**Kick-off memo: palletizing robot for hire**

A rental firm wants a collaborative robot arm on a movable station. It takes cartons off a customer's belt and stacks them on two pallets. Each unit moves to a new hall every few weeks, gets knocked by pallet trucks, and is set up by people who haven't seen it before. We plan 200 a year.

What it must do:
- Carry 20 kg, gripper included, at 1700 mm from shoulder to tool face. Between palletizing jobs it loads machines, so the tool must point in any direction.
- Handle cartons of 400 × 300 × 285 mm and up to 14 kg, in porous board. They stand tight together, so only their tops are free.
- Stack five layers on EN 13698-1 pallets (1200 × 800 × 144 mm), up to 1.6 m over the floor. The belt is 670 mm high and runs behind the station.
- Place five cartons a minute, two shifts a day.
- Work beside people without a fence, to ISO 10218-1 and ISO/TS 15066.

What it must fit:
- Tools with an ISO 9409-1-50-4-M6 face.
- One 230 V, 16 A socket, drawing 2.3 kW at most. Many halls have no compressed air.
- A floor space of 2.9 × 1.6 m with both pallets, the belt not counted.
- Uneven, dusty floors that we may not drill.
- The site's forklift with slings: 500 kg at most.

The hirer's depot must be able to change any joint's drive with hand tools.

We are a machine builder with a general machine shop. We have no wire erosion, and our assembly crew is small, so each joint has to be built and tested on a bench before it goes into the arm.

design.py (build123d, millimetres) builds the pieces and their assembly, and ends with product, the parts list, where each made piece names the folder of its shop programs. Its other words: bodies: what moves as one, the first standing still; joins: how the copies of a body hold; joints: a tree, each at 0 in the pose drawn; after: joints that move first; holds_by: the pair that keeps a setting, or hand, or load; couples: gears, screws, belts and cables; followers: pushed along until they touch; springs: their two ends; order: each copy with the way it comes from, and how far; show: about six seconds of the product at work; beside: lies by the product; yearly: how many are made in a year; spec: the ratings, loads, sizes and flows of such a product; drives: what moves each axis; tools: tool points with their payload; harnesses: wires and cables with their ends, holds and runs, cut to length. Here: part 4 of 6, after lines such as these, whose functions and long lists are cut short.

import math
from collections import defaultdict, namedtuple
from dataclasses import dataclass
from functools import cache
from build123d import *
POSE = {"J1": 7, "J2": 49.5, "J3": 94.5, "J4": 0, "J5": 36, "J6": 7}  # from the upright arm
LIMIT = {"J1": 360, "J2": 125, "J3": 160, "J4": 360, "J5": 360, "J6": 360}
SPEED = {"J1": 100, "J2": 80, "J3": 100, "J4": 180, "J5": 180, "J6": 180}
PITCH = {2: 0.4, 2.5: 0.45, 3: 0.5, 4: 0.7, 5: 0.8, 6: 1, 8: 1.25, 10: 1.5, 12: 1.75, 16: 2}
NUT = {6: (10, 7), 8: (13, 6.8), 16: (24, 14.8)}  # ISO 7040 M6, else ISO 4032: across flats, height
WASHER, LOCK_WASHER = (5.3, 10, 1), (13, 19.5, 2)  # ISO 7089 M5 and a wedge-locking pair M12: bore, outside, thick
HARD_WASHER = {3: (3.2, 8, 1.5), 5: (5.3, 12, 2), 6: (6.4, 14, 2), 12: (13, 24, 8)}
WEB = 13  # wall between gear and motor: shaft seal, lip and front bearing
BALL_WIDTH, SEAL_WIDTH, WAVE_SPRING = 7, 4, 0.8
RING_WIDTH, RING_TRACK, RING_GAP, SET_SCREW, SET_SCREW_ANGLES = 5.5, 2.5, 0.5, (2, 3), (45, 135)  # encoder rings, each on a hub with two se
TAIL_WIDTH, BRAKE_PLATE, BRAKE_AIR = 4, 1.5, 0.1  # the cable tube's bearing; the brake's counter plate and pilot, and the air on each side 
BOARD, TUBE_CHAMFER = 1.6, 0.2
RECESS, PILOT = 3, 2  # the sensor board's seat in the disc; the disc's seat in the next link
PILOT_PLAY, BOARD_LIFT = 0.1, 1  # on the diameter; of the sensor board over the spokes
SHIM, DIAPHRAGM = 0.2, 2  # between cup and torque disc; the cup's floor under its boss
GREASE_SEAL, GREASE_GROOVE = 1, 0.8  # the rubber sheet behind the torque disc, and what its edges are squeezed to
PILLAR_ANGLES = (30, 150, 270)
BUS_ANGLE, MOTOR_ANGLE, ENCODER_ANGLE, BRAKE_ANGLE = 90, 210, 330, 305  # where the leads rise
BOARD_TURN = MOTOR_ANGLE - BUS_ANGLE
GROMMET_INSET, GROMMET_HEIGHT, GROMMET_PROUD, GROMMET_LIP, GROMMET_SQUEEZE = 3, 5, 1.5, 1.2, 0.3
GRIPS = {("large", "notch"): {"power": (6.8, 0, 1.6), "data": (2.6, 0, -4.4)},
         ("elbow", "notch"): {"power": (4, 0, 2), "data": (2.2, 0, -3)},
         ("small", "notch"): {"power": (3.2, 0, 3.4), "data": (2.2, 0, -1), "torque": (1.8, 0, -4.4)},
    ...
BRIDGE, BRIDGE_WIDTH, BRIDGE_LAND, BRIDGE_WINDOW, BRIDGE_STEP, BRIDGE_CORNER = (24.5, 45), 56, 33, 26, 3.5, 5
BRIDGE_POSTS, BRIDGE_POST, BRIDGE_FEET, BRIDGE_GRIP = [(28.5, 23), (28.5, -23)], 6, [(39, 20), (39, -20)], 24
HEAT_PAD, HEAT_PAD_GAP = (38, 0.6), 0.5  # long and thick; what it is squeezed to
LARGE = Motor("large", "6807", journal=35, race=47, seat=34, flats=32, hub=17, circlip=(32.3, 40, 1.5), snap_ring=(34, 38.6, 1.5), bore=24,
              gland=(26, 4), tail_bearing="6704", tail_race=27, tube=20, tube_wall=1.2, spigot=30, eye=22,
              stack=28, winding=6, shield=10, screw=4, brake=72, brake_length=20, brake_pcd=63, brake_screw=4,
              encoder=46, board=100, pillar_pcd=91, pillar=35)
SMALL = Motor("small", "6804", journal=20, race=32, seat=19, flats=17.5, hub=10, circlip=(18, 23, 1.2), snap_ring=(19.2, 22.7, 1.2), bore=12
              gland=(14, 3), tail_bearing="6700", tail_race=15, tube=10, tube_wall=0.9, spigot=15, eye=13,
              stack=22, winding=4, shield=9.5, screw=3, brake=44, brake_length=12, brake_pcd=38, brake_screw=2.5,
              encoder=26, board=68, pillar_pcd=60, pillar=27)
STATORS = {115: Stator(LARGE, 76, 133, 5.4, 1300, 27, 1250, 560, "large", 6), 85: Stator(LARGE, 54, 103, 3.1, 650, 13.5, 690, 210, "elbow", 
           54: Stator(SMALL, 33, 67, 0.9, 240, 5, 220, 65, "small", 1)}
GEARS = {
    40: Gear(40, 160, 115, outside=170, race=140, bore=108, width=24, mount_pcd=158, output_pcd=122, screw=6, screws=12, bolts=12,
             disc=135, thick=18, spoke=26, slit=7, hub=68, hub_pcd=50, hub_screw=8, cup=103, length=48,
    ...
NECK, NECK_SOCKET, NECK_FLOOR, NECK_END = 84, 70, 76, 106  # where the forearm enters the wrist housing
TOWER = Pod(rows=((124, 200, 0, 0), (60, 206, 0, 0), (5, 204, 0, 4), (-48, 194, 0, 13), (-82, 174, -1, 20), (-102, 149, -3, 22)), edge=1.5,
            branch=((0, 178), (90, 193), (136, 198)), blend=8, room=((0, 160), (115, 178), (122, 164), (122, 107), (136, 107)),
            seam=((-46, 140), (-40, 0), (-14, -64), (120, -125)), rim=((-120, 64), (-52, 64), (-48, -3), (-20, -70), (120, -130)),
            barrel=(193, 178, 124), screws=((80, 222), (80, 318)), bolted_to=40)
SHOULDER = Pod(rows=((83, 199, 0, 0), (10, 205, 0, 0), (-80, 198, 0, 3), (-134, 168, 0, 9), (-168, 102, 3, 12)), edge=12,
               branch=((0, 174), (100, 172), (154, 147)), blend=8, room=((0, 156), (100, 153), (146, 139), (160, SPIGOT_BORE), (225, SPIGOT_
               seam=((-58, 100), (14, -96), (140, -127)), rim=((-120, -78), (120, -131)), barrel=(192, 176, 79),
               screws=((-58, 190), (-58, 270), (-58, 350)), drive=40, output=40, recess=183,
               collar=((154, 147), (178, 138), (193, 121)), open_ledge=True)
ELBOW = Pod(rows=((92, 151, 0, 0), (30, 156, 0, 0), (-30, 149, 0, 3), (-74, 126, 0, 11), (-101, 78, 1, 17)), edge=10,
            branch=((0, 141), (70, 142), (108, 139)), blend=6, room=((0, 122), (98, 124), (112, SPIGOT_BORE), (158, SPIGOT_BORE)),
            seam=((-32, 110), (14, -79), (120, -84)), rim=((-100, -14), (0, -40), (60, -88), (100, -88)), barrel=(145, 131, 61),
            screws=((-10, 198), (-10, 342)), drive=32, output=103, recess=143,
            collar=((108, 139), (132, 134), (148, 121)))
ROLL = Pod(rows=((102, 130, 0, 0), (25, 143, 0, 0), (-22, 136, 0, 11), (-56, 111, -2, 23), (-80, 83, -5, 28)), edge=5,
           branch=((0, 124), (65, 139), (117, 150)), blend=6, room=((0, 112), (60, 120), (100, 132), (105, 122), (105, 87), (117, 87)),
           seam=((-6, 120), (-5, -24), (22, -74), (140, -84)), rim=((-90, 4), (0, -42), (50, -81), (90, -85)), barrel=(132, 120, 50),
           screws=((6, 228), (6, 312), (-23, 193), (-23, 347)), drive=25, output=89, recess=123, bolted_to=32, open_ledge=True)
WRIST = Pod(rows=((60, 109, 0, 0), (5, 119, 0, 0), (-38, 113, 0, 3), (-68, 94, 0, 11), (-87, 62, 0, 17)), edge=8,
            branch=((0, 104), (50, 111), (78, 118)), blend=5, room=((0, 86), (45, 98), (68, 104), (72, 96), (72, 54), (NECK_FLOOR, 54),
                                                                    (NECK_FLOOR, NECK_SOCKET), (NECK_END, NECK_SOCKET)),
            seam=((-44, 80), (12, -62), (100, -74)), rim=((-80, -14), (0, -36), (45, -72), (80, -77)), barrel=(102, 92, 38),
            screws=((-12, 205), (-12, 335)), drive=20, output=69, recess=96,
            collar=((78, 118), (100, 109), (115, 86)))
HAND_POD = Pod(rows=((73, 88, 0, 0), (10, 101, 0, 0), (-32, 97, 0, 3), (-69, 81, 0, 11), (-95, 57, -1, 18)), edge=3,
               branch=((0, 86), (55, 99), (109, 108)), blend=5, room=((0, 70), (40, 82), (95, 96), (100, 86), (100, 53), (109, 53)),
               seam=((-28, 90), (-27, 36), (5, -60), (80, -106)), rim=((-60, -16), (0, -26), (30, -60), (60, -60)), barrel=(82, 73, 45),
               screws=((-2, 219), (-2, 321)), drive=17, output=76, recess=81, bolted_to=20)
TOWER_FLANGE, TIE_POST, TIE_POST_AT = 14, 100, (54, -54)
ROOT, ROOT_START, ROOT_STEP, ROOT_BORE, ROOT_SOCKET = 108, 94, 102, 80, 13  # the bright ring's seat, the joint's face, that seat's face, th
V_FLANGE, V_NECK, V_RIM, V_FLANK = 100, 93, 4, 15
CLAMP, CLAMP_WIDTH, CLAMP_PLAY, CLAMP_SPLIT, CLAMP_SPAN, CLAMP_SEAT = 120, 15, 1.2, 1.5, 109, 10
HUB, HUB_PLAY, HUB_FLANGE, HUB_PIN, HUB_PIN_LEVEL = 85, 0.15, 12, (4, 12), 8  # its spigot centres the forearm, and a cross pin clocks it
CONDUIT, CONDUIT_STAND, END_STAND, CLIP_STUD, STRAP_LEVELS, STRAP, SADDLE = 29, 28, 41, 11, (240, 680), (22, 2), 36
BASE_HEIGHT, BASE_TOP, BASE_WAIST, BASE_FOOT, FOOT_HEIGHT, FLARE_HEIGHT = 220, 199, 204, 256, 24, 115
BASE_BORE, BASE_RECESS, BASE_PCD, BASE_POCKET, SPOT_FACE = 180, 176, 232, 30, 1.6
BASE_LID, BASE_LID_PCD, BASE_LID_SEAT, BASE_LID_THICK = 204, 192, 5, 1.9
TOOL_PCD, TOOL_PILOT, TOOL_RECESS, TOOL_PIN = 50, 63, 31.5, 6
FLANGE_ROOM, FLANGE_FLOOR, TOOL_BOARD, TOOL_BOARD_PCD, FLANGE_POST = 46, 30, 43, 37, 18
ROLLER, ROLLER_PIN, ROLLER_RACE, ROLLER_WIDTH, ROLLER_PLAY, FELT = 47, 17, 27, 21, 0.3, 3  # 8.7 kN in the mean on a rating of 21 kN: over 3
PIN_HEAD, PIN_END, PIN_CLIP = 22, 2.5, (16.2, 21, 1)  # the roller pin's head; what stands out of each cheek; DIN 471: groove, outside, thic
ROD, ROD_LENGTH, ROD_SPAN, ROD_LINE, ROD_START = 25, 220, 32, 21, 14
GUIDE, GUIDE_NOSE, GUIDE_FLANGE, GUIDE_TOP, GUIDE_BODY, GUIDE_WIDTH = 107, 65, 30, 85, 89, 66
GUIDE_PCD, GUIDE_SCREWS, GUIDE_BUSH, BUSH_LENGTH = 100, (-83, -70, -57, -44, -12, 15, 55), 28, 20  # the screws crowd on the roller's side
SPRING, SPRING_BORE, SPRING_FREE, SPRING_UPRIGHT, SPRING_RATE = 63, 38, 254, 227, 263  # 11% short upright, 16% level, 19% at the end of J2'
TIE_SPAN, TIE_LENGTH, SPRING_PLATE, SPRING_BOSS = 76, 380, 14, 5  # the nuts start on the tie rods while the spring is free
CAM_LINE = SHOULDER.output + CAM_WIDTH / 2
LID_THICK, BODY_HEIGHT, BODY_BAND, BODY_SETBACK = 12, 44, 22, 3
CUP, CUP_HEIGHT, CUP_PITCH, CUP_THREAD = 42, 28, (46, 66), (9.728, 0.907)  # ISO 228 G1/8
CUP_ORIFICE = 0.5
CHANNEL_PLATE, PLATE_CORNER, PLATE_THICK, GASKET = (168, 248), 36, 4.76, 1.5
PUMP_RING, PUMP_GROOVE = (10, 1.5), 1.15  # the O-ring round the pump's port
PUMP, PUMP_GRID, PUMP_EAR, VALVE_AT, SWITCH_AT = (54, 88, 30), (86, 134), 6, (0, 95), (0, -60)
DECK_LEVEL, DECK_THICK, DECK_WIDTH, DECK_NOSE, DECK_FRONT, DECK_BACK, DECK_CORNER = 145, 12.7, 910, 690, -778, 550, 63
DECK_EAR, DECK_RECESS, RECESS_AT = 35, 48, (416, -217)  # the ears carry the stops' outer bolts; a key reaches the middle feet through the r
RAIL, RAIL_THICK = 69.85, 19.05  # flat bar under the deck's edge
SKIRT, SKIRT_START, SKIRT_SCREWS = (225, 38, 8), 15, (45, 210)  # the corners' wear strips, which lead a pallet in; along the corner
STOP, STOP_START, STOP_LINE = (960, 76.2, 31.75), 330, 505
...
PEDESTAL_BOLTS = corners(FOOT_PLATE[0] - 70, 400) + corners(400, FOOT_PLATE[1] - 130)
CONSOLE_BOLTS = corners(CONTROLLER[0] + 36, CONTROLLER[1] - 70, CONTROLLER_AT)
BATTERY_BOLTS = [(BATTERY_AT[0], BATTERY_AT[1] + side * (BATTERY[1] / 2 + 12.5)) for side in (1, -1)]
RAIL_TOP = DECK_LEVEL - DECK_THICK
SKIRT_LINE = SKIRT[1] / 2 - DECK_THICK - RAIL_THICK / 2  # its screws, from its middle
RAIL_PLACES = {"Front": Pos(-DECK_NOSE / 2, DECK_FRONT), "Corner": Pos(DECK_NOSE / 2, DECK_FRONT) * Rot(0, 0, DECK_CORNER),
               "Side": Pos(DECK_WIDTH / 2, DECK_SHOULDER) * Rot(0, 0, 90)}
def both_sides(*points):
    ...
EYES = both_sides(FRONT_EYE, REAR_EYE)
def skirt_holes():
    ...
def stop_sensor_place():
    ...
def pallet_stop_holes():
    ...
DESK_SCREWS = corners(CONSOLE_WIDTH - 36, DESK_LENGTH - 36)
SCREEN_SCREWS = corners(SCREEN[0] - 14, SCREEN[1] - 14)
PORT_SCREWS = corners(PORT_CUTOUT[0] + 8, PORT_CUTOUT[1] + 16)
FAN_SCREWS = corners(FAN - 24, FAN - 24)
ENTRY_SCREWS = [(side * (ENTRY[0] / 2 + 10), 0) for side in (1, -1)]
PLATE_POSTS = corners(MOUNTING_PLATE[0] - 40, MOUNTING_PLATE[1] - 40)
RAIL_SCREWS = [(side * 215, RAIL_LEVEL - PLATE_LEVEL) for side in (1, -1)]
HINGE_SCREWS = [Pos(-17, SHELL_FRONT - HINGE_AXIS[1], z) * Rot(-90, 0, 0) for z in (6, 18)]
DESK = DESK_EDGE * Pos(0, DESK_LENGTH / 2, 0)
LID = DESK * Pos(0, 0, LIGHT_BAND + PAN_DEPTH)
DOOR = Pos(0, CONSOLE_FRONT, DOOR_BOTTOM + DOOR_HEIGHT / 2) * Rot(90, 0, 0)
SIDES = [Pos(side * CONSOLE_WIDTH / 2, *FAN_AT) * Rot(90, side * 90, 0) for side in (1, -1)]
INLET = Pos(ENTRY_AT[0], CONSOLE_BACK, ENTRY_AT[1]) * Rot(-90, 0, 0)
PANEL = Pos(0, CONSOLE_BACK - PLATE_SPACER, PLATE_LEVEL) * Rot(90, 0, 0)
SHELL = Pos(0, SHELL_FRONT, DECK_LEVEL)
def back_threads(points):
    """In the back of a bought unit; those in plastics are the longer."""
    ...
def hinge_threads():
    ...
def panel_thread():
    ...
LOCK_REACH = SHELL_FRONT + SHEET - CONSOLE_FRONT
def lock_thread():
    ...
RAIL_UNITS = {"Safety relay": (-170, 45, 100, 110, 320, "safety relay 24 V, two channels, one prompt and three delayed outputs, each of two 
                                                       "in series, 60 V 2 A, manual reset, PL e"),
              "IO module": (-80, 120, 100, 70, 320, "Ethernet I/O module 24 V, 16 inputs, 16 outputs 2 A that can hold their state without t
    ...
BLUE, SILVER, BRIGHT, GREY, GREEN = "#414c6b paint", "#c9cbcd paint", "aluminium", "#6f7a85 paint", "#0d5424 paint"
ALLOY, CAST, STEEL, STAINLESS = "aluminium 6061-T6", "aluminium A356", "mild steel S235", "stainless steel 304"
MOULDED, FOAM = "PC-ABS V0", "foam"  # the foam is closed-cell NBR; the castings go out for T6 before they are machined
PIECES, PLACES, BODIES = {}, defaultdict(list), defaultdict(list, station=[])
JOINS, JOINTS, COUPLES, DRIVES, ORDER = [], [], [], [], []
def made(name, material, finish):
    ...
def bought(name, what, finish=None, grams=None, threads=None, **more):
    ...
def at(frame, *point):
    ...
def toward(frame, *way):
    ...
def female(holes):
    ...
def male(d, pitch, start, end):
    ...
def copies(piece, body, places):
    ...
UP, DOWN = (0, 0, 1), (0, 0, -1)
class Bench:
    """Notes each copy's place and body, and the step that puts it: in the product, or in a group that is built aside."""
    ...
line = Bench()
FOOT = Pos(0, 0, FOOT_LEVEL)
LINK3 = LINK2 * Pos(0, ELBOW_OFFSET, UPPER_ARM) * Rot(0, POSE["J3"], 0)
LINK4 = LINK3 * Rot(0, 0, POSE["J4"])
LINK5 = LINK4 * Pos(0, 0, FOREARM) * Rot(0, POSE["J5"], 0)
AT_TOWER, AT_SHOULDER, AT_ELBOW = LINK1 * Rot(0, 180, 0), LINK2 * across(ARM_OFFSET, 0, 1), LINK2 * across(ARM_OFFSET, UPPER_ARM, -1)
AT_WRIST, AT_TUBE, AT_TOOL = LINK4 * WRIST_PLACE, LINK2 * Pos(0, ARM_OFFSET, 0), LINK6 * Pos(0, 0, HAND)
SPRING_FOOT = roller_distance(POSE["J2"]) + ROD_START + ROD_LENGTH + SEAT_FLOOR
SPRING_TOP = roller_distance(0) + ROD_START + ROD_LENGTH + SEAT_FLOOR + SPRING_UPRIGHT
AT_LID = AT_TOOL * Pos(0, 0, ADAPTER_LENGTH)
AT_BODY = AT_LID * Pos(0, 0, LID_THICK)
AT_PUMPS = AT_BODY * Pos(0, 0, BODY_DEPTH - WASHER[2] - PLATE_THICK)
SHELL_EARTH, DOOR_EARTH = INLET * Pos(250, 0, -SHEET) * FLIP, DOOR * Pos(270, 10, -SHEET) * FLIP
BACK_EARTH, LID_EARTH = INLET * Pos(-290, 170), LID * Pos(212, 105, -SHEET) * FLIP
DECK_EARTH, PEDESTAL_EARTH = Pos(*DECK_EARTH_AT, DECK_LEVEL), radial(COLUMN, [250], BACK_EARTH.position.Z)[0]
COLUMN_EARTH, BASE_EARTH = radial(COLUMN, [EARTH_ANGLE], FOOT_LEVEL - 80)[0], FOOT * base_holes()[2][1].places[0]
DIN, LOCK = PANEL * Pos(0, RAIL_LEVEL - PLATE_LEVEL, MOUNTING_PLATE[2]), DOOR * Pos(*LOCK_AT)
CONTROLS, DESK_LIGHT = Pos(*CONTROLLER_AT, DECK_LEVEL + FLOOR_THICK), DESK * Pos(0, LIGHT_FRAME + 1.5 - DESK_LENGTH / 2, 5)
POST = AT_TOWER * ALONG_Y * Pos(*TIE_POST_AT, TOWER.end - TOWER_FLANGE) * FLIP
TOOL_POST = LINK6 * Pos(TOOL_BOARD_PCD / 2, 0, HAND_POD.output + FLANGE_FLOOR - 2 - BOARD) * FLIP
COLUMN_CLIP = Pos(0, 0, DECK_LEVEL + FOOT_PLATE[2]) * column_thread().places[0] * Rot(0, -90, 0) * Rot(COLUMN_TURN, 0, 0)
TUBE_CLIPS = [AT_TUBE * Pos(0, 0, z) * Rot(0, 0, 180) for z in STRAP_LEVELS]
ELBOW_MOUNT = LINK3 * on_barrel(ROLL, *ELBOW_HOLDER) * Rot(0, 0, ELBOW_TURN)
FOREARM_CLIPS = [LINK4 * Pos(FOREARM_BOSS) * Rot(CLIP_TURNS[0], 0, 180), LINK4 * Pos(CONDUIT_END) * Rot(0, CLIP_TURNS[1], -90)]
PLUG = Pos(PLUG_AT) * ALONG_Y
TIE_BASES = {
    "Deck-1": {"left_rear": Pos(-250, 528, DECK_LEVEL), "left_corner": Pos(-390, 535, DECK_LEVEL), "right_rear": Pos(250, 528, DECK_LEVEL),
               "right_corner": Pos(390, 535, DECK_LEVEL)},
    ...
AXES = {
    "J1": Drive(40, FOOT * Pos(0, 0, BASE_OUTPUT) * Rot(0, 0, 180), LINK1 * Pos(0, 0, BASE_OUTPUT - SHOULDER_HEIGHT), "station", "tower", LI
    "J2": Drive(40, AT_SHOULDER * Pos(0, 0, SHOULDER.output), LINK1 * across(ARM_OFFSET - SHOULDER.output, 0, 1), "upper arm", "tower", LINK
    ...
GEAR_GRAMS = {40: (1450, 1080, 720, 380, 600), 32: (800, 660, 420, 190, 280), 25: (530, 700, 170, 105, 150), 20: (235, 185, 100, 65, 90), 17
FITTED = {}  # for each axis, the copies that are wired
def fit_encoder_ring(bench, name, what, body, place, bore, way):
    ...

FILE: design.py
def build_drive(bench, joint):
    """Builds a joint's drive and puts it into its housing. Gear, brake, seals and encoders come off again by screws and a circlip."""
    size, fixed, moving, housing, output, link, axis = AXES[joint]
    g, rotor = GEARS[size], f"{joint} rotor"
    m, s, web = g.motor, STATORS[g.stator], fixed * Pos(0, 0, g.web)
    outer_grams, inner_grams, spline_grams, cup_grams, cam_grams = GEAR_GRAMS[size]
    gear = f"strain wave reducer, cup component set size {size}, {g.ratio}:1"
    motor = f"frameless servo motor {g.stator} x {m.stack}, 48 V {s.watts} W, {s.newton_metres} N m" + ", with a 10k thermistor in its winding" * (m is LARGE)
    brake = f"spring-applied brake {m.brake} x {m.brake_length}, 48 V, {s.holding} N m"
    main = f"crossed roller bearing {g.bore} x {g.outside} x {g.width} with mounting holes and centring recess" + ", roller circle 96, C 30 kN, C0 50 kN, 450 N m tilting" * (size == 25)
    ball = f"BEARING {m.bearing}" if m is SMALL else f"ball bearing {m.bearing}-2RS, {m.journal} x {m.race} x {BALL_WIDTH}"
    races = [(bought(f"Bearing {m.bearing} inner", ball, "steel"), rotor), (bought(f"Bearing {m.bearing} outer", ball, "steel"), housing)]

    spindle = Bench(f"{joint} shaft")
    shaft = spindle.put(made(f"Rotor shaft {m.name}", "alloy steel 42CrMo4", "steel"), rotor, web)
    magnets = spindle.put(bought(f"Rotor {g.stator}", motor, "blackened steel", s.rotor_grams), rotor, web * Pos(0, 0, m.stack_front - m.stack), DOWN, glue=shaft)
    front = spindle.unit(races, web * Pos(0, 0, -WEB))
    tail = f"ball bearing {m.tail_bearing}-2RS, {m.tube} x {m.tail_race} x {TAIL_WIDTH}"
    steady, _ = spindle.unit([(bought(f"Bearing {m.tail_bearing} outer", tail, "steel"), rotor), (bought(f"Bearing {m.tail_bearing} inner", tail, "steel"), output)],
                             web * Pos(0, 0, m.tail), DOWN)
    JOINS.append([steady, shaft, "press"])
    spindle.put(bought(f"Tube seal {m.name}", "radial shaft seal {} x {} x {}".format(m.tube, *m.gland), "black rubber", material="rubber NBR"), rotor,
                web * Pos(0, 0, m.nose - m.gland[1]), press=shaft)

    unit = Bench(f"{joint} motor")
    case = unit.put(made(f"Motor housing {size}", ALLOY, BRIGHT), housing, fixed)
    stator = unit.put(bought(f"Stator {g.stator}", motor, "copper", s.grams), housing, web * Pos(0, 0, m.stack_front), DOWN, glue=case)
    unit.put(bought(f"Wave spring {m.name}", f"wave spring washer for a {m.race} mm bearing, free height 2", "steel"), housing, web * Pos(0, 0, BALL_WIDTH - WEB), DOWN)
    unit.fit(spindle, fixed, DOWN)
    unit.put(bought(f"Shaft seal {m.name}", f"radial shaft seal {m.journal} x {m.race - 2} x {SEAL_WIDTH}", "black rubber", material="rubber NBR"), housing,
             web * Pos(0, 0, -SEAL_WIDTH), press=case)
    unit.put(made(f"End shield {g.stator}", ALLOY, BRIGHT), housing, web, DOWN)
    unit.many(bought(f"Pillar {m.pillar}", f"hexagon spacer M3 x {m.pillar}, male and female", "brass",
                     threads=male(3, 0.5, 0, -5) + female(tapped([Pos(0, 0, m.pillar)], 3, 7.5))),
              housing, within(web, around(m.pillar_pcd, PILLAR_ANGLES, m.back, under=True)), travel=60)
    unit.screws(m.screw, 16, housing, within(web, shield_screws(g.stator, m.back)))
    # The rear bearing locates the shaft both ways, and takes the wave generator's thrust: 420 N at most.
    rear = unit.unit(races, web * Pos(0, 0, m.end - BALL_WIDTH), DOWN)
    JOINS.extend([[front[0], shaft, "press"], [rear[0], shaft, "press"]])
    unit.put(bought(f"Snap ring {m.journal}", f"circlip without lugs SW {m.journal} x {m.snap_ring[2]}", "blackened steel", material="spring steel"), rotor,
             web * Pos(0, 0, m.end - BALL_WIDTH - m.snap_ring[2]), DOWN, snap=shaft)
    unit.put(bought(f"Bearing shim {m.name}", f"bearing shim {m.lip} x {m.race} x {m.shim:g}, picked in steps of 0.02 to nip the outer ring", "steel"), housing,
             web * Pos(0, 0, m.back + BRAKE_PLATE), DOWN)
    coil, _ = unit.unit([(bought(f"Brake {s.brake}", brake, "blackened steel", 430 if m is LARGE else 90, female(brake_threads(m))), housing),
                         (bought(f"Brake disc {s.brake}", brake, "steel", 60 if m is LARGE else 12), rotor)], web * Pos(0, 0, m.back), DOWN)
    unit.screws(m.brake_screw, m.brake_length + 4 + (m is LARGE), housing, within(web, around(m.brake_pcd, PILLAR_ANGLES, m.brake_back, under=True)))
    fit_encoder_ring(unit, f"Motor encoder ring {m.name}", f"{m.encoder} mm, incremental", rotor, web * Pos(0, 0, m.tail), m.ring_seat, DOWN)
    head = unit.put(bought(f"Read head {m.name}", f"double encoder read head for {m.encoder} mm rings, with a Wiegand counter that counts turns without power, 3.3 V, SPI",
                           "green plastic", 6), housing, web * Pos(0, 0, m.brake_back), DOWN)
    unit.screws(2, 6, housing, within(web, read_head_screws(m, m.brake_back - 2)))
    unit.put(bought(f"Circular spline {size}", gear, "steel", spline_grams), housing, web)
    unit.screws(g.screw, {40: 25, 32: 22, 25: 16, 20: 12, 17: 12}[size], housing, within(web, around(g.spline_pcd, g.spline_screws, g.spline_width)))
    generator = unit.put(bought(f"Wave generator {size}", gear, "steel", cam_grams), rotor, web)
    unit.put(bought(f"Circlip {m.seat}", f"circlip DIN 471 {m.seat} x {m.circlip[2]}", "blackened steel", material="spring steel"), rotor,
             web * Pos(0, 0, shaft_grooves(m)[1][1] + 0.05), snap=shaft)

    out = Bench(f"{joint} output")
    sensor = out.put(made(f"Torque disc {size}", "aluminium 7075-T6", BRIGHT), output, moving)
    out.locators(g.screw, 80 if joint == "J2" else max(4 * g.screw, 14), output, within(moving, dowel_places(g, -g.pin_depth)), sensor)
    out.put(bought(f"Friction shim {size}", f"diamond-coated friction shim for a size {size} cup", "steel"), output, moving * Pos(0, 0, -g.thick), DOWN)
    out.put(made(f"Grease seal {size}", "rubber NBR", "black rubber"), output, moving * Pos(0, 0, -g.thick - GREASE_SEAL), DOWN)
    cup = out.put(bought(f"Flexspline {size}", gear, "steel", cup_grams, female(flexspline_threads(g))), output, moving * Pos(0, 0, g.web - SHIM), DOWN)
    out.screws(g.hub_screw, max(2 * g.hub_screw, 10) + 2 * (size in (25, 32)), output, within(moving, around(g.hub_pcd, 8, -RECESS - g.hub_screw - 0.5)))
    tube = out.put(made(f"Cable tube {max(size, 20)}", STAINLESS, "stainless steel"), output, moving * Pos(0, 0, g.web + m.tube_tail), glue=sensor)
    out.put(bought(f"Edge bush {m.name}", f"flanged edge bush for a {m.tube} mm tube", "white plastic", material="acetal (POM)"), output,
            moving * Pos(0, 0, g.web + m.tube_tail + cable_tube_length(g)), press=tube)
    out.many(bought("Strain gauge", "foil strain gauge, full bridge 1 kohm", "#c8862a plastic"), output, within(moving, gauge_places(g)), glue=sensor)
    lugs = torque_disc_holes(g)[3].places
    out.many(bought("Board washer", "insulating washer 2.2 x 4 x 1", "white plastic", material="PA6"), output, within(moving, lugs))
    amplifier = out.put(made(f"Sensor board {size}", "FR4", "green plastic"), output, moving * Pos(0, 0, BOARD_LIFT - RECESS))
    out.screws(2, 6, output, within(moving, lugs, BOARD_LIFT + BOARD))

    outer, _ = unit.unit([(bought(f"Main bearing {size} outer", main, "steel", outer_grams), housing),
                          (bought(f"Main bearing {size} inner", main, "steel", inner_grams, female(main_inner_threads(g))), output)], fixed)
    PLACES[f"Main bearing {size} inner"][-1] = moving
    unit.put(bought(f"Output seal {size}", f"lip seal {g.race} x {g.race + 5} x 3", "black rubber", material="rubber NBR"), housing,
             fixed * Pos(0, 0, -g.thick - 4), press=outer)
    unit.fit(out, fixed)
    fit_encoder_ring(unit, f"Output encoder ring {m.name}", f"{m.encoder} mm, absolute, 20 bits, with a pole pair for counting turns", output,
                     web * Pos(0, 0, m.tail - RING_GAP) * Rot(0, 180, 0), m.tube, UP)
    unit.put(f"Edge bush {m.name}", output, web * Pos(0, 0, m.tube_tail) * FLIP, press=tube)
    if m is LARGE:
        foot = web * Pos(0, 0, m.back) * Rot(0, 0, MOTOR_ANGLE) * FLIP
        bridge = unit.put(made("Heat bridge", ALLOY, BRIGHT), housing, foot)
        unit.screws(4, 30, housing, within(foot, spots(BRIDGE_FEET, BRIDGE_GRIP)))
        unit.put(bought("Thermal pad", f"self-adhesive insulating thermal pad {HEAT_PAD[1]} mm, 5 W/m K", "grey rubber", material="silicone"), housing,
                 foot * Pos((BRIDGE[0] + BRIDGE_LAND) / 2, 0, m.pillar - HEAT_PAD_GAP), glue=bridge)
    bench.fit(unit, fixed)
    bench.screws(g.screw, {40: 45, 32: 35, 25: 45, 20: 25, 17: 25}[size], housing, within(fixed, around(g.mount_pcd, g.screws, -g.thick - 1)), travel=120)
    board = bench.put(made(f"Drive board {m.name}", "FR4", "green plastic"), housing, web * Pos(0, 0, m.board_level) * Rot(0, 0, BOARD_TURN) * FLIP, travel=80)
    if joint == "J6":
        bench.by_way(toward(fixed, 0, 0, -10), toward(fixed, 0, -30, -70))
    posts = around(m.pillar_pcd, PILLAR_ANGLES, m.board_level - BOARD, under=True) + on_bridge(BRIDGE_POSTS, m.board_level - BOARD) * (m is LARGE)
    bench.screws(3, 6, housing, within(web, posts))
    grommets, seats = {}, {"notch": web * Rot(0, 0, BUS_ANGLE) * Pos(m.board / 2 - GROMMET_INSET, 0, m.board_level), "eye": web * Pos(0, 0, m.board_level)}
    for seat in ["eye"] if joint == "J1" else seats:
        kind = {("J1", "eye"): "base", ("J3", "eye"): "elbow", ("J4", "notch"): "elbow"}.get((joint, seat), m.name)
        what = f"split, grooved strain relief grommet for a {BOARD} mm panel, 80 Shore A, bores {', '.join(str(grip[0]) for grip in GRIPS[kind, seat].values())} mm"
        closed = bench.put(bought(f"{seat.title()} grommet {kind}", what, "black rubber", material="rubber NBR"), housing, seats[seat], DOWN, 10, snap=board)
        grommets[seat] = closed, seats[seat], GRIPS[kind, seat]

    inner_link, outer_link = (output, housing) if joint == "J2" else (housing, output)
    hinge = {"type": "hinge", "at": at(fixed, 0, 0, -g.thick - g.width / 2), "axis": toward(link, *axis)}
    JOINTS.append({"name": joint, "on": inner_link, "moves": outer_link, **hinge, "range": [-LIMIT[joint] - POSE[joint], LIMIT[joint] - POSE[joint]]})
    JOINTS.append({"name": rotor, "on": housing, "moves": rotor, **hinge, "at": at(web, 0, 0, m.stack_front)})
    COUPLES.append({"follows": rotor, "drive": joint, "ratio": g.ratio if joint == "J2" else -g.ratio, "between": [generator, cup], "unit": True})
    DRIVES.append({"joint": joint, "by": [stator, magnets], "rated": g.rated, "peak": g.peak, "speed": SPEED[joint], "brake": True})
    FITTED[joint] = {"stator": stator, "brake": coil, "head": head, "board": board, "sensor": amplifier, "closed": closed, **grommets}


def hard_washers(bench, m, body, places, housing=None):
    """Puts them, one by one through the barrel's open end if they lie in a housing's branch, and gives the places of the bolts' heads."""
    washer = bought(f"Hard washer M{m}", "hardened washer {} x {} x {}, 300 HV".format(*HARD_WASHER[m]), "blackened steel")
    if housing is None:
        bench.many(washer, body, places, travel=150)
    else:
        for place in places:
            x, y, z = (housing.inverse() * place).position
            bench.put(washer, body, place)
            bench.by_way(*[toward(housing, *move) for move in ((0, -15, 0), (-x, 0, -z), (0, 15 - y, 0), (0, 0, -200))])
    return within(Pos(), places, HARD_WASHER[m][2])


def bolt_on(bench, joint, flange, length, cast=False, housing=None, travel=None):
    drive = AXES[joint]
    g = GEARS[drive.size]
    seats = within(drive.moving, around(g.output_pcd, g.bolts, flange))
    bench.screws(g.screw, length, drive.output, hard_washers(bench, g.screw, drive.output, seats, housing) if cast else seats, travel=travel)


# ================================================================ order of assembly


BASE_OF = {}


def stick_bases(bench, body, host):
    base = bought("Tie base", "self-adhesive cable tie base 20 x 20", "black plastic", material="PA6")
    BASE_OF.update(zip(TIE_BASES[host], zip(bench.many(base, body, list(TIE_BASES[host].values()), travel=30, glue=host), TIE_BASES[host].values())))


def earth_point(bench, body, place, host, lugs=1):
    """A stud, and the nut that clamps the ring lugs on it."""
    stud = bought("Earth stud", "weld stud M6 x 16, stainless", "stainless steel", threads=male(6, 1, 1, 16), material=STAINLESS)
    bench.put(stud, body, place, travel=30, weld=host)
    bench.put(bought("Lock nut M6", "ISO7040 M6"), body, place * Pos(0, 0, 1 + lugs), travel=30)


def build_frame():
    deck_top = Pos(0, 0, DECK_LEVEL)
    deck = line.put(made("Deck", STEEL, GREY), "station", deck_top)
    level = Pos(0, 0, RAIL_TOP - RAIL_THICK / 2)
    line.put(made("Front rail", STEEL, GREY), "station", level * RAIL_PLACES["Front"], DOWN, 40, weld=deck)  # MIG stitch welds, clear of the threads
    for name in ("Corner", "Side"):
        rail = made(f"{name} rail", STEEL, GREY)
        line.put(rail, "station", level * RAIL_PLACES[name], DOWN, 40, weld=deck)
        line.put(rail, "station", level * Rot(0, 180, 0) * RAIL_PLACES[name], UP, 40, weld=deck)

    pedestal, plate_top = Bench("pedestal"), deck_top * Pos(0, 0, FOOT_PLATE[2])
    plate = pedestal.put(made("Foot plate", STEEL, GREEN), "station", deck_top)
    column = pedestal.put(made("Column", STEEL, GREEN), "station", plate_top, weld=plate)  # MIG fillet welds
    ends = pedestal.many(made("Plinth end", STEEL, GREEN), "station",
                         [plate_top * Rot(0, 0, turn) * Pos(0, HOOD_LENGTH / 2) * Rot(90, 0, 0) for turn in (0, 180)], (0, 1, 0), 40, weld=plate)
    hood = pedestal.put(made("Plinth hood", STEEL, GREEN), "station", plate_top, travel=700, weld=[plate, column, *ends])
    top = pedestal.put(made("Top plate", STEEL, GREEN), "station", FOOT * Pos(0, 0, -TOP_THICK), weld=column)
    pedestal.locators(*BASE_DOWEL[:2], "station", within(FOOT, around(BASE_PCD, (0, 180), -BASE_DOWEL[2])), top)
    line.fit(pedestal, deck_top)
    washer = bought("Lock washer", "pair of wedge-locking washers M12, 13 x 19.5 x 2", "zinc steel")
    bolts = spots(PEDESTAL_BOLTS, RAIL_TOP, under=True)  # from below, while the deck lies on trestles
    line.many(washer, "station", bolts, travel=20)
    line.screws(12, 30, "station", within(Pos(), bolts, LOCK_WASHER[2]))
    for rail, turn in zip(PLACES["Corner rail"], (Pos(), Pos(sum(SKIRT_SCREWS), 0) * Rot(0, 0, 180))):
        place = rail * Rot(90, 0, 0) * turn * Pos(0, -SKIRT_LINE)
        line.put(made("Skirt", "acetal (POM)", "#2b3038 plastic"), "station", place, travel=30)
        line.screws(6, 20, "station", within(place, skirt_holes().places, -0.2), "ISO10642")
    PIECES["Countersunk screw M6x20"]["finish"] = "blackened steel"

    bars = [Pos(side * STOP_START, STOP_LINE, RAIL_TOP) * Rot(0, 0, 90 - side * 90) for side in (1, -1)]
    for place in bars:
        bar = line.put(made("Pallet stop", STEEL, GREY), "station", place, DOWN, 40)
        bolts = spots([(x, 0) for x in STOP_BOLTS], DECK_THICK)
        line.many(washer, "station", within(place, bolts), travel=20)
        line.screws(12, 35, "station", within(place, bolts, LOCK_WASHER[2]))
        line.put(bought("Pallet light", "LED light bar 24 V 6 W, green", "#19e88a plastic", 90), "station", place * Pos(sum(STOP_LIGHT) / 2, 0, 0), glue=bar)
        line.put(bought("Pallet sensor", "diffuse photoelectric sensor 24 V PNP", "black plastic", 30), "station", place * stop_sensor_place())
        line.screws(4, 25, "station", within(place, pallet_stop_holes()[2].places, 18))
    foot = bought("Levelling foot", f"levelling foot M16 x {FOOT_STUD - 20} with hexagon socket, {FOOT_PAD} mm", "zinc steel", 340, male(16, 2, 30, FOOT_STUD))
    nut = bought("Nut M16", "ISO4032 M16")
    feet = spots(both_sides(FRONT_FOOT, RECESS_AT, REAR_FOOT), RAIL_TOP - RAIL_THICK, under=True)
    outriggers = spots(both_sides((STOP_START + STOP_FOOT, STOP_LINE)), RAIL_TOP - STOP[2], under=True)
    for number, seat in enumerate(feet + outriggers, 1):  # each is levelled, and then locked by its nut
        leg = Bench(f"foot {number}")
        leg.put(foot, "station", Pos(seat.position.X, seat.position.Y))
        leg.put(nut, "station", seat, DOWN, 80)
        line.fit(leg, seat, travel=60)
    line.many(bought("Eye bolt", f"long-shank collar eye bolt M16 x {EYE_SHANK}, forged, 700 kg", "zinc steel", 290, male(16, 2, 0, -EYE_SHANK)), "station",
              [Pos(x, y, DECK_LEVEL) * Rot(0, 0, math.copysign(EYE_TURN, x)) for x, y in EYES], travel=50)
    line.put(bought("Earth screw", "ISO7380 M6x10"), "station", DECK_EARTH * Pos(0, 0, 1), travel=20)
    for place in (PEDESTAL_EARTH, COLUMN_EARTH):
        earth_point(line, "station", place, column)
    for host in (deck, hood):
        stick_bases(line, "station", host)
    line.put(bought("Mains plug", "moulded mains plug CEE 7/7, 230 V 16 A", "black plastic", 60), "station", PLUG)


def fit_control(bench, body, place, head, block, plate="Legend holder"):
    """A 22 mm control: its plate and head from outside, its contacts from inside."""
    bench.put(plate, body, place)
    knob = bench.put(head, body, place * Pos(0, 0, 2))
    bench.put(block, body, place * Pos(0, 0, -SHEET), DOWN)
    return knob

def build_console():
    stainless, shank, seat = "stainless steel", male(22, 1.5, 0, -14), female(panel_thread())
    bought("Legend holder", "legend holder for 22 mm controls", "dark grey plastic", 3)
    bought("Contact block", "contact element for 22 mm controls, 24 V 2 A, with its clamp ring", "grey plastic", 25, seat)

    case = Bench("console")
    shell = case.put(made("Console shell", STAINLESS, stainless), "station", SHELL)
    case.many(bought("Plate standoff", f"STANDOFF M6x{PLATE_SPACER}"), "station", within(PANEL, spots(PLATE_POSTS, -PLATE_SPACER)), DOWN, 30, press=shell)
    case.put(made("Console floor", STAINLESS, stainless), "station", SHELL, DOWN, weld=shell)  # TIG
    opening = SHELL * Pos(0, SHEET, 0) * Rot(90, 0, 0)
    sill = case.put(made("Door sill", STAINLESS, stainless), "station", opening * Pos(0, SILL / 2), weld=shell)  # TIG
    header = case.put(made("Door header", STAINLESS, stainless), "station", opening * Pos(0, RETURN_TOP - DECK_LEVEL), (0, 1, 0), weld=shell)
    case.put(made("Soffit", STAINLESS, stainless), "station", Pos(0, (SHELL_FRONT + CONSOLE_FRONT + SHEET) / 2, FASCIA_BOTTOM), weld=header)
    middle, level, lip = sum(LIP_SIDES) / 2, sum(LIP_LEVELS) / 2, SHELL_FRONT - LIP / 2
    for x in (LIP_SIDES[0], LIP_SIDES[1] - SHEET):
        case.put(made("Side lip", STAINLESS, stainless), "station", Pos(x, lip, level) * Rot(0, 90, 0), (0, -1, 0), 60, weld=shell)
    for z, host in ((LIP_LEVELS[0] - SHEET, sill), (LIP_LEVELS[1], header)):
        case.put(made("Cross lip", STAINLESS, stainless), "station", Pos(middle, lip, z), (0, -1, 0), 60, weld=host)
    rim = Bench("desk frame")
    frame = rim.put(made("Desk frame", STAINLESS, stainless), "station", DESK, weld=shell)  # TIG
    nut = bought("Clinch nut", "CLINCH M6", "stainless steel", material="stainless steel 420")  # the hardened kind, for stainless sheet
    rim.many(nut, "station", within(DESK, spots(DESK_SCREWS, -SHEET, under=True)), travel=8, press=frame)
    case.fit(rim, DESK)
    earth_point(case, "station", SHELL_EARTH, shell)
    earth_point(case, "station", BACK_EARTH, shell, lugs=2)
    case.put(bought("Cable entry", "split cable entry frame with seven clamping grommets", "black plastic", 160, female(back_threads(ENTRY_SCREWS))), "station", INLET)
    case.screws(4, 10, "station", within(INLET, spots(ENTRY_SCREWS, -SHEET, under=True)), "ISO7380")
    back = Bench("mounting plate")
    plate = back.put(made("Mounting plate", "galvanised steel DX51D", "zinc steel"), "station", PANEL)
    back.many(bought("Rail nut", "CLINCH M4"), "station", within(PANEL, spots(RAIL_SCREWS, under=True)), travel=8, press=plate)
    case.fit(back, PANEL)
    case.by_way([0, -100, 0], [0, 0, -120], [0, -300, 0])
    stick_bases(case, "station", plate)
    case.screws(6, 12, "station", within(PANEL, spots(PLATE_POSTS, MOUNTING_PLATE[2])))
    case.by_way([0, -100, 0], [0, 0, -120], [0, -300, 0])
    rail = case.put(bought("DIN rail", "top-hat rail TH35-7.5, 460 mm", "zinc steel"), "station", DIN)
    case.screws(4, 6, "station", within(PANEL, spots(RAIL_SCREWS, MOUNTING_PLATE[2] + 1)), "ISO7380")
    for name, (x, *_, grams, what) in RAIL_UNITS.items():
        case.put(bought(name, what, "yellow plastic" if name == "Safety relay" else "light grey plastic", grams), "station", DIN * Pos(x, 0, 0), snap=rail)
    for place, name, what, grams in zip(SIDES, ("Filter fan", "Outlet filter"), ("filter fan 24 V 6 W, 180 mm", "outlet filter, 180 mm"), (600, 220)):
        case.put(bought(name, what, "#dcdfe2 plastic", grams, female(back_threads(FAN_SCREWS))), "station", place)
        case.screws(4, 10, "station", within(place, spots(FAN_SCREWS, -SHEET, under=True)), "ISO7380")
        case.by_way(toward(place, 0, 0, -60), [0, 0, -40], [0, -350, 0])
    stick_bases(case, "station", shell)
    line.fit(case, SHELL, (0, -1, 0), 400)
    line.put(bought("Controller", "robot controller 230 V 2 kW, with a settable limit on its mains draw: 48 V motor bus, 35 A and 85 A for 3 s, with brake shunt, fuse and two-channel cut-off; "
                    "48 V standby supply with 2 A fuse; brake loop that is read back before each reset; CAN", "dark grey paint", 13000), "station", CONTROLS)
    line.by_way([0, 0, SILL], [0, -300, 0])
    line.put(bought("Battery", "lithium iron phosphate battery 25.6 V 3.3 Ah, with its own cut-off and 10 A fuse", "dark grey plastic", 1100), "station",
             Pos(*BATTERY_AT, DECK_LEVEL + FLOOR_THICK))
    line.by_way([0, 0, SILL], [0, -300, 0])
    line.screws(8, 16, "station", spots(CONSOLE_BOLTS + BATTERY_BOLTS, DECK_LEVEL + FLOOR_THICK + 3))

    front = Bench("door")
    door = front.put(made("Door", STAINLESS, stainless), "door", DOOR)
    hinge, lock = f"concealed cabinet hinge, stainless, {DOOR_SWING} degrees", "quarter-turn cabinet lock, double bit"
    for z in HINGE_LEVELS:
        _, knuckle = front.unit([(bought("Hinge post", hinge, stainless, threads=female(hinge_threads()), material=STAINLESS), "station"),
                                 (bought("Hinge knuckle", hinge, stainless, material=STAINLESS), "door")], Pos(*HINGE_AXIS, z), (0, 1, 0))
        JOINS.append([knuckle, door, "weld"])  # TIG
    earth_point(front, "door", DOOR_EARTH, door)
    front.unit([(bought("Lock body", lock, "black plastic", 20, male(22, 1.5, 0, -20)), "door"),
                (bought("Lock spindle", lock, "chrome", 25, female(lock_thread())), "lock")], LOCK)
    front.put(bought("Lock nut", "flat nut M22 x 1.5", "zinc steel", threads=female(tapped([Pos()], 22, 5, pitch=1.5))), "door", LOCK * Pos(0, 0, -SHEET), DOWN)
    fit_control(front, "door", DOOR * Pos(*KEY_AT), bought("Key switch", "key-operated head, 22 mm, spring return", "chrome", 40, shank),
                bought("Key contacts", "two make contacts, 60 V 2 A, with clamp ring", "grey plastic", 30, seat))
    fit_control(front, "door", DOOR * Pos(*ISOLATOR_AT), bought("Isolator handle", "lockable isolator handle, 22 mm", "#a82a34 plastic", 45, shank),
                bought("Isolator", "main switch 2-pole 230 V 20 A, centre mounting", "dark grey plastic", 130, seat),
                bought("Isolator plate", "yellow isolator plate 66 x 66", "#f2cf12 plastic", 10))
    port = DOOR * Pos(*PORT_AT)
    front.put(bought("Service port", "covered front panel port with RJ45 coupler", "#c4c2b6 paint", 190, female(back_threads(PORT_SCREWS))), "door", port)
    front.screws(4, 6, "door", within(port, spots(PORT_SCREWS, -SHEET, under=True)), "ISO7380")
    stick_bases(front, "door", door)
    front.put(bought("Door seal", "self-adhesive foam strip {} x {}".format(*DOOR_SEAL), "black rubber", material=FOAM), "door",
              Pos(middle, CONSOLE_FRONT + SHEET, level) * ALONG_Y, glue=door)
    line.fit(front, DOOR)
    line.screws(4, 8, "station", [place for z in HINGE_LEVELS for place in within(Pos(*HINGE_AXIS, z), HINGE_SCREWS, SHEET)])
    line.put(bought("Lock tongue", "cam tongue for a quarter-turn lock", "zinc steel"), "lock", LOCK)
    line.by_way([0, 60, 0], [100, 0, 0], [0, 0, 600])  # through the open top
    line.screws(5, 8, "lock", [LOCK * Pos(0, 0, -LOCK_REACH - 3) * FLIP], "ISO7380")
    line.by_way([0, 60, 0], [100, 0, 0], [0, 0, 600])

    desk = Bench("desk")
    earth_point(desk, "station", LID_EARTH, desk.put(made("Desk lid", STAINLESS, stainless), "station", LID))
    desk.put(bought("Screen", "touch panel computer 15 inch, 24 V 30 W", "#24262c plastic", 3600, female(back_threads(SCREEN_SCREWS))), "station", LID)
    desk.screws(4, 6, "station", within(LID, spots(SCREEN_SCREWS, -SHEET, under=True)), "ISO7380")
    for use, point in BUTTONS.items():
        colour = "yellow" if use == "reset" else use
        head = bought(f"{colour.title()} button", f"push-button head, 22 mm, {colour}", f"{colour} plastic", 12, shank)
        knob = fit_control(desk, "station", LID * Pos(*point), head, "Contact block")
        desk.put(bought("Button bezel", "front ring for a 22 mm push button", "chrome", 5), "station", LID * Pos(*point, 2), press=knob)
    fit_control(desk, "station", LID * Pos(*STOP_BUTTON), bought("Stop button", "emergency stop mushroom head, 22 mm, latching", "#d8323c plastic", 35, shank),
                bought("Stop contacts", "two break contacts, positive opening, 24 V 2 A, with clamp ring", "grey plastic", 30, seat))
    stick_bases(desk, "station", "Screen-1")
    band = line.put(made("Light frame", "acrylic", "#19d8e0 plastic"), "station", DESK)
    line.put(bought("Desk light", "LED strip 24 V 8 W, two zones", "white plastic", 30), "station", DESK_LIGHT, travel=100, glue=band)
    line.many(bought("Desk spacer", "spacer sleeve 6.4 x 12 x 16.5", "aluminium"), "station", within(DESK, spots(DESK_SCREWS, LIGHT_BAND)))
    line.fit(desk, DESK)
    line.screws(6, 45, "station", within(LID, spots(DESK_SCREWS)))


def build_balancer(bench):
    lift = roller_distance(POSE["J2"])
    head, guide_place = AT_TUBE * Pos(0, 0, lift), AT_TUBE * Pos(0, 0, SHOULDER.end)
    roller = f"yoke track roller NUTR1747, {ROLLER_PIN} x {ROLLER} x {ROLLER_WIDTH}, two rows of rollers, profiled tyre, sealed and greased, C 21 kN, C0 28 kN"
    nut = bought("Nut M8", "ISO4032 M8")
    slide = Bench("crosshead")
    cross = slide.put(made("Crosshead", "aluminium 7075-T6", BRIGHT), "balancer", head)
    slide.put(bought("Oil felt", f"oil-soaked felt pad, {FELT} mm", "grey plastic", material="felt"), "balancer", head * Pos(0, -CAM_LINE, FORK_ROOF - FELT), DOWN, glue=cross)
    axle = head * Pos(0, -CAM_LINE, 0) * Rot(90, 0, 0)
    slide.unit([(bought("Roller sleeve", roller, "steel", 55), "balancer"), (bought("Roller tyre", roller, "steel", 170), "roller")], axle, (0, -1, 0))
    pin = slide.put(made("Roller pin", "alloy steel 42CrMo4", "steel"), "balancer", axle * Pos(0, 0, -FORK / 2), DOWN, 80, press=cross)
    slide.put(bought(f"Circlip {ROLLER_PIN}", f"circlip DIN 471 {ROLLER_PIN} x {PIN_CLIP[2]}", "blackened steel", material="spring steel"), "balancer",
              axle * Pos(0, 0, PIN_GROOVE[1] + 0.05 - FORK / 2), travel=20, snap=pin)
    slide.many(bought("Push rod", f"hardened ground shaft {ROD} h6 x {ROD_LENGTH}", "steel", material="hardened shaft steel"), "balancer",
               within(head, spots(RODS, ROD_START)), press=cross)
    bench.fit(slide, AT_TUBE)
    bench.by_way(toward(AT_TUBE, 0, 0, 15), toward(AT_TUBE, 0, 30, 0), toward(AT_TUBE, 0, 0, 170))

    block = Bench("rod guide")
    guide = block.put(made("Rod guide", ALLOY, BRIGHT), "upper arm", guide_place)
    PIECES["Rod guide"]["threads"] = female(rod_guide_holes()[3])
    bush = bought("Rod bush", f"PTFE-lined wrapped bush {ROD} x {GUIDE_BUSH} x {BUSH_LENGTH}", "bronze")
    block.many(bush, "upper arm", within(guide_place, spots(RODS, -GUIDE_NOSE)), DOWN, press=guide)
    block.many(bush, "upper arm", within(guide_place, spots(RODS, GUIDE_TOP - BUSH_LENGTH)), press=guide)  # the room between them is packed with grease
    bench.fit(block, AT_TUBE)
    bench.screws(4, GUIDE_FLANGE + 10, "upper arm", within(guide_place, guide_screws(GUIDE_FLANGE)), travel=140)
    bench.put(made("Spring seat", "aluminium 7075-T6", BRIGHT), "balancer", head * Pos(*SPRING_AT, ROD_START + ROD_LENGTH))
    bench.many(bought("Tie rod", f"ROD M8x{TIE_LENGTH}"), "upper arm", within(guide_place, spots(TIES, GUIDE_FLANGE - 16 + TIE_LENGTH)))
    bench.put(bought("Balancer spring", f"die spring ISO 10243 {SPRING} x {SPRING_FREE}, extra heavy, {SPRING_RATE} N/mm, free length {SPRING_FREE}", "yellow paint", 2700),
              "upper arm", AT_TUBE * Pos(*SPRING_AT, SPRING_FOOT))
    bench.put(made("Spring plate", "aluminium 7075-T6", BRIGHT), "upper arm", AT_TUBE * Pos(0, 0, SPRING_TOP))
    for k in range(2):  # the nuts set the preload and let it off, and are locked by a second pair
        bench.many(nut, "upper arm", within(AT_TUBE, spots(TIES, SPRING_TOP + SPRING_PLATE + k * NUT[8][1])))
    stick_bases(bench, "upper arm", "Spring plate-1")


def cover_way(pod):
    return (0, *polar(1, -90 - pod.draw))


def bright_screws(body, places, length=8):
    line.screws(3, length, body, within(Pos(), places, -0.2), "ISO10642")
    PIECES[f"Countersunk screw M3x{length}"]["finish"] = "stainless steel"


def seal_gap(bench, name, body, place, host):
    """The seal is stuck on the face at that place, and reaches across the gap."""
    bench.put(made(f"{name} gap seal", FOAM, "black rubber"), body, place, glue=host)


def fit_ring(bench, name, joint, pod):
    drive, band = AXES[joint], Bench(f"{joint} ring")
    ring = band.put(made(f"{name} ring", ALLOY, BRIGHT), drive.output, drive.moving)
    seal_gap(band, name, drive.output, drive.moving * Pos(0, 0, pod.mouth + 1 - pod.output) * FLIP, ring)
    bench.fit(band, drive.moving)
    return ring


def seal_seam(name, body, place, host):
    tape, = copies(bought(name, "self-adhesive closed-cell foam tape, 2 mm wide", "black rubber", material="foam"), body, [place])
    ORDER.append({"put": [tape], "in_place": "wound"})  # it is laid along the edge from the roll
    JOINS.append([tape, host, "glue"])


def fit_cover(name, pod, body, place, way=None, screws=slice(None)):
    line.put(made(name, MOULDED, BLUE), body, place, way or cover_way(pod))
    bright_screws(body, within(place, cover_screws(pod))[screws])


def fit_collar(name, pod, body, place):
    for turn in (0, 180):
        line.put(made(name, MOULDED, BLUE), body, place * Rot(0, turn, 0), (1, 0, 0), 150)
    bright_screws(body, within(place, collar_screws(pod)), 10)


def build_arm():
    base = Bench("base")
    casting = base.put(made("Base", CAST, SILVER), "station", FOOT)
    build_drive(base, "J1")
    seal_gap(base, "Shoulder", "station", FOOT * Pos(0, 0, BASE_HEIGHT), casting)
    base.put("Earth screw", "station", BASE_EARTH * Pos(0, 0, 1), travel=20)
    base.put(bought("Supply socket", "M23 panel socket, 4 poles 30 A and 5 signal poles, with leads", "nickel", 70, male(20, 1.5, 0, -9)), "station", FOOT * inlet_place())
    base.put(made("Base lid", "aluminium 5052-H32", BRIGHT), "station", FOOT * Pos(0, 0, BASE_LID_SEAT - BASE_LID_THICK), DOWN)
    base.screws(4, 8, "station", within(FOOT, base_holes()[1][2].places, BASE_LID_THICK), "ISO7380")
    line.fit(base, FOOT)
    line.screws(12, 50, "station", hard_washers(line, 12, "station", within(FOOT, around(BASE_PCD, 4, FOOT_HEIGHT))), travel=250)
    line.put(made("Tower", CAST, BLUE), "tower", AT_TOWER, DOWN)
    bolt_on(line, "J1", flanges(TOWER)[1][2], 50, cast=True)

    shoulder = Bench("shoulder")
    housing = shoulder.put(made("Shoulder housing", CAST, BLUE), "upper arm", AT_SHOULDER)
    build_drive(shoulder, "J2")
    shoulder.put(made("Cam", "bearing steel 100Cr6", "steel"), "tower", AXES["J2"].moving)
    fit_ring(shoulder, "Shoulder", "J2", SHOULDER)
    line.fit(shoulder, AT_SHOULDER, DOWN)
    bolt_on(line, "J2", SHOULDER_RING_TOP + branch_flange(TOWER), 100, cast=True, housing=AT_TOWER)
    line.put(bought("Tie post", f"hexagon spacer M6 x {TIE_POST}, male and female", "aluminium", threads=male(6, 1, 0, -10)), "tower", POST, travel=20)
    build_balancer(line)

    tube_place = AT_TUBE * Pos(0, 0, TUBE_START)
    tube = line.put(made("Arm tube", ALLOY, BRIGHT), "upper arm", tube_place, travel=480)
    line.screws(5, 10, "upper arm", within(tube_place, arm_tube_holes(SHOULDER).places), "ISO7380")
    line.put(made("Elbow housing", CAST, BLUE), "upper arm", AT_ELBOW, (0, -1, 0), glue=tube)
    line.screws(5, 10, "upper arm", within(tube_place, arm_tube_holes(ELBOW).places), "ISO7380")
    build_drive(line, "J3")
    band = fit_ring(line, "Elbow", "J3", ELBOW)  # it comes off with the next housing, and bares the drive's screws
    roll = line.put(made("Roll housing", CAST, BLUE), "elbow", LINK3, (0, -1, 0), glue=band)
    bolt_on(line, "J3", branch_flange(ROLL), 40, cast=True, housing=LINK3, travel=220)

    build_drive(line, "J4")
    coupling = Bench("forearm hub")
    hub = coupling.put(made("Forearm hub", ALLOY, BRIGHT), "forearm", AXES["J4"].moving)
    coupling.dowels(*HUB_PIN, "forearm", within(AXES["J4"].moving, radial(V_NECK, [90], HUB_PIN_LEVEL), -HUB_PIN[1]), hub)
    line.fit(coupling, LINK4)
    bolt_on(line, "J4", HUB_FLANGE, 35)
    limb = Bench("forearm")
    forearm = limb.put(made("Forearm", CAST, BLUE), "forearm", LINK4)
    ring = limb.put(made("Forearm ring", ALLOY, BRIGHT), "forearm", AXES["J4"].moving, DOWN, glue=forearm)
    seal_gap(limb, "Roll", "forearm", LINK4 * Pos(0, 0, ROLL.mouth + 0.6) * FLIP, ring)
    line.fit(limb, LINK4)
    # Both halves go in where the side cover is still off; the first is then slid round behind the flanges.
    joint = LINK4 * Pos(0, 0, ROOT_START)
    line.put(made("Clamp rear half", "aluminium 7075-T6", BRIGHT), "forearm", joint, (0, -1, 0), 100, clamp=[forearm, hub])
    ORDER[-1]["turn"] = {"at": at(joint, 0, 0, 0), "axis": toward(joint, *UP), "angle": 180}
    line.put(made("Clamp front half", "aluminium 7075-T6", BRIGHT), "forearm", joint * Rot(0, 0, 180), (0, 1, 0), 100, clamp=[forearm, hub])
    line.screws(5, 20, "forearm", within(joint * Rot(0, 0, 180), clamp_screws(CLAMP_SEAT)), travel=60)
    line.put(made("Wrist housing", CAST, BLUE), "forearm", AT_WRIST, (0, -1, 0), glue=forearm)
    line.screws(5, 14, "forearm", within(AT_WRIST, neck_screws(NECK), -0.2), "ISO10642")

    build_drive(line, "J5")
    band = fit_ring(line, "Wrist", "J5", WRIST)
    line.put(made("Hand housing", CAST, BLUE), "wrist", LINK5, (0, -1, 0), glue=band)
    bolt_on(line, "J5", branch_flange(HAND_POD), 30, cast=True, housing=LINK5)

    build_drive(line, "J6")
    nose, face = Bench("flange"), AXES["J6"].moving
    flange = nose.put(made("Tool flange", ALLOY, BRIGHT), "flange", face)
    nose.many(bought("Board spacer", "spacer sleeve 2.2 x 4 x 2", "white plastic"), "flange", within(face, tool_flange_holes()[1][1].places))
    nose.put(made("Tool board", "FR4", "green plastic"), "flange", face * Pos(0, 0, FLANGE_FLOOR - 2) * FLIP)
    nose.screws(2, 8, "flange", within(face, tool_flange_holes()[1][1].places[1:], 2 + BOARD))
    nose.put(bought("Flange post", f"hexagon spacer M2 x {FLANGE_POST}, male and female", "brass", threads=male(2, PITCH[2], 0, -8)), "flange", TOOL_POST)
    nose.put(bought("Tool socket", "M8 panel socket, 8 poles, with leads", "nickel", 8, male(8, 1, 0, -6)), "flange", face * tool_flange_holes()[2][0].places[0])
    nose.put(bought("Port cap", "blanking cap M8 x 1 with sealing ring", "black plastic", 1, male(8, 1, 0, -6)), "flange", face * tool_flange_holes()[2][0].places[1])
    nose.put(bought("Flange LEDs", "flexible RGB LED band 24 V 1 W, 68 mm ring", "white plastic", 3), "flange", face, DOWN, glue=flange)
    light = nose.put(made("Flange light", "acrylic", "#19e88a plastic"), "flange", face, DOWN, glue=flange)
    seal_gap(nose, "Hand", "flange", face * Pos(0, 0, -PILOT) * FLIP, light)
    line.fit(nose, face, travel=100)
    bolt_on(line, "J6", 12, 30)

    seal_seam("Tower seam seal", "tower", AT_TOWER, "Tower-1")
    for name, body, place in (("Shoulder", "upper arm", AT_SHOULDER), ("Elbow", "upper arm", AT_ELBOW), ("Roll", "elbow", LINK3), ("Wrist", "forearm", AT_WRIST),
                              ("Hand", "wrist", LINK5)):
        seal_seam(f"{name} seam seal", body, place, f"{name} housing-1")
    lantern, crown = Bench("tower cover"), AT_TOWER * end_place(TOWER)
    cover = lantern.put(made("Tower cover", MOULDED, BLUE), "tower", AT_TOWER)
    lantern.put(bought("Tower LEDs", "RGB LED ring 128 mm, 12 V 2 W", "white plastic", 12), "tower", crown, glue=cover)
    lantern.put(made("Tower light", "acrylic", "#19e88a plastic"), "tower", crown, glue=cover)
    line.fit(lantern, AT_TOWER, cover_way(TOWER))
    bright_screws("tower", within(AT_TOWER, cover_screws(TOWER)))
    fit_cover("Shoulder cover", SHOULDER, "upper arm", AT_SHOULDER)
    fit_cover("Elbow cover", ELBOW, "upper arm", AT_ELBOW)
    fit_cover("Roll cover", ROLL, "elbow", LINK3, (0, -1, 0), slice(2))
    seal_seam("Cap seal", "elbow", LINK3, "Roll cover-1")
    fit_cover("Roll cap", ROLL, "elbow", LINK3, screws=slice(2, 4))
    fit_cover("Wrist cover", WRIST, "forearm", AT_WRIST)
    cockpit = Bench("hand cover")
    cover = cockpit.put(made("Hand cover", MOULDED, BLUE), "wrist", LINK5)
    cockpit.put(bought("Keypad", "self-adhesive membrane keypad, five keys on a resistor ladder, 3.3 V, with a socket", "#55608a plastic"), "wrist",
                LINK5 * end_place(HAND_POD), glue=cover)
    line.fit(cockpit, LINK5, cover_way(HAND_POD))
    bright_screws("wrist", within(LINK5, cover_screws(HAND_POD)))
    fit_collar("Shoulder collar", SHOULDER, "upper arm", AT_SHOULDER)
    fit_collar("Elbow collar", ELBOW, "upper arm", AT_ELBOW)
    fit_collar("Wrist collar", WRIST, "forearm", AT_WRIST)


def build_gripper():
    neck = Bench("adapter")
    adapter = neck.put(made("Adapter", ALLOY, "black paint"), "flange", AT_TOOL)
    neck.dowels(TOOL_PIN, 14, "flange", within(AT_TOOL, around(TOOL_PCD, [0], -5)), adapter, DOWN)
    neck.put("Tool socket", "flange", AT_TOOL * adapter_holes()[2].places[0])
    line.fit(neck, AT_TOOL, travel=100)
    top = Bench("gripper lid")
    stick_bases(top, "flange", top.put(made("Gripper lid", ALLOY, "black paint"), "flange", AT_LID))
    line.fit(top, AT_LID, travel=100)
    line.screws(6, 30, "flange", within(AT_LID, gripper_lid_holes()[0].places))

    tub = Bench("gripper")
    tub.put(made("Gripper body", ALLOY, BRIGHT), "flange", AT_BODY)
    tub.put(made("Gasket", FOAM, "black rubber"), "flange", AT_BODY * Pos(0, 0, BODY_DEPTH - GASKET), DOWN)
    tub.many(bought("Washer M5", "ISO7089 M5"), "flange", within(AT_BODY, spots(PLATE_SCREWS, BODY_DEPTH, under=True)))  # they set the gasket's squeeze
    tub.put(made("Channel plate", ALLOY, BRIGHT), "flange", AT_PUMPS, DOWN)
    tub.screws(5, 12, "flange", within(AT_PUMPS, spots(PLATE_SCREWS, under=True)))
    tub.many(bought("Pump seal", "ORING {}x{}".format(*PUMP_RING)), "flange", within(AT_PUMPS, on_pumps([PUMP_PORT], -PUMP_GROOVE / 2)), DOWN)
    pump = "twin-head brushless diaphragm vacuum pump 24 V 12 W, 10 l/min free, 60 kPa at most, manifold port with check valve"
    tub.many(bought("Vacuum pump", pump, "grey plastic", 180), "flange", within(AT_PUMPS, PUMPS), DOWN)
    tub.screws(4, 8, "flange", within(AT_PUMPS, on_pumps(PUMP_SCREWS, -4, under=True)))
    tub.put(bought("Release valve", "2/2 solenoid valve 24 V 2 W, normally shut, M5 with sealing ring", "brass", 25, male(5, 0.8, 0, -4)), "flange", AT_PUMPS * Pos(*VALVE_AT) * FLIP)
    tub.put(bought("Vacuum switch", "vacuum switch 24 V PNP, M5 with sealing ring", "black plastic", 8, male(5, 0.8, 0, -4)), "flange", AT_PUMPS * Pos(*SWITCH_AT) * FLIP)
    tub.put(bought("Silencer", "sintered exhaust silencer M12 x 1.5", "nickel", 12, male(12, 1.5, 0, -6)), "flange", AT_BODY * gripper_body_holes()[1][0].places[0])
    tub.many(bought("Suction cup", f"bellows suction cup {CUP} mm of silicone, with G1/8 fitting, {CUP_ORIFICE} mm flow restrictor, sealing ring and filter",
                    "#d5d9e2 plastic", 16, male(*CUP_THREAD, 0, -6)), "flange", within(AT_BODY, spots(CUPS, BODY_HEIGHT)), travel=40)
    line.fit(tub, AT_TOOL, travel=100)
    line.screws(4, 30, "flange", within(AT_BODY, spots(LID_SCREWS, 24)))

    for place in TUBE_CLIPS:
        holder = line.put(bought("Strap holder", "conduit holder with saddle", "black plastic"), "upper arm", place, (1, 0, 0), 40)
        strap, = copies(bought("Strap", "hook-and-loop strap with buckle, rubber-lined", "black rubber", material="fabric"), "upper arm", [place])
        ORDER.append({"put": [strap], "in_place": "wound"})
        JOINS.extend([[strap, "Arm tube-1", "tie"], [strap, holder, "tie"]])
    clip = bought("Conduit clip", "conduit holder with M6 stud", "black plastic", 22, [{"male": True, "d": 6, "pitch": 1, "from": [0, 0, 0], "to": [-CLIP_STUD, 0, 0]}])
    line.put(clip, "station", COLUMN_CLIP, (1, 0, 0), 40)
    line.put(bought("Tie mount", "steel cable tie mount with M6 stud", "blackened steel", 8, male(6, 1, 0, -CLIP_STUD)), "elbow", ELBOW_MOUNT, travel=40)
    line.put(clip, "forearm", FOREARM_CLIPS[0], (1, 0, 0), 40)
    line.put(bought("Conduit end", "conduit holder with end cap and M6 stud", "black plastic", 30, PIECES[clip]["threads"]), "forearm", FOREARM_CLIPS[1], (1, 0, 0), 40)

ON_PALLET = corners(CARTON[0] + 4, CARTON[1] + 4, (PALLET_AT[0], PALLET_AT[1] - 20))
ON_BELT = [(BELT_AT[0] + 96 + k * 478, BELT_AT[1] - 40) for k in (-1, 0, 1)]


def build_work():
    x, y = PALLET_AT
    pallet = line.many(bought("Pallet", "Euro pallet 1200 x 800", "pine", 25000, prop=True), "station", spots([(x, y), (-x, y)]), (0, -1, 0), 1400)[0]
    carton = bought("Carton", "filled carton 400 x 300 x 285", "#c2a583 paint", 8000, prop=True)
    for point in ON_PALLET:
        under = pallet
        for layer in range(2):
            under = line.put(carton, "station", Pos(*point, PALLET[2] + layer * CARTON[2]), (0, -1, 0), 1400, rests=under)
    belt = line.put(bought("Conveyor", "infeed belt conveyor 1700 x 420 of the packing line", "aluminium", 45000, prop=True), "station", Pos(*BELT_AT), (0, 1, 0))
    line.many(carton, "station", [Pos(*point, BELT[2]) * Rot(0, 0, 90) for point in ON_BELT], rests=belt)
    under = []
    for layer in range(3):
        under = line.put(carton, "station", Pos(*SPARE_AT, layer * CARTON[2]) * Rot(0, 0, 90), rests=under)


build_frame()
build_console()
build_arm()
build_gripper()
build_work()
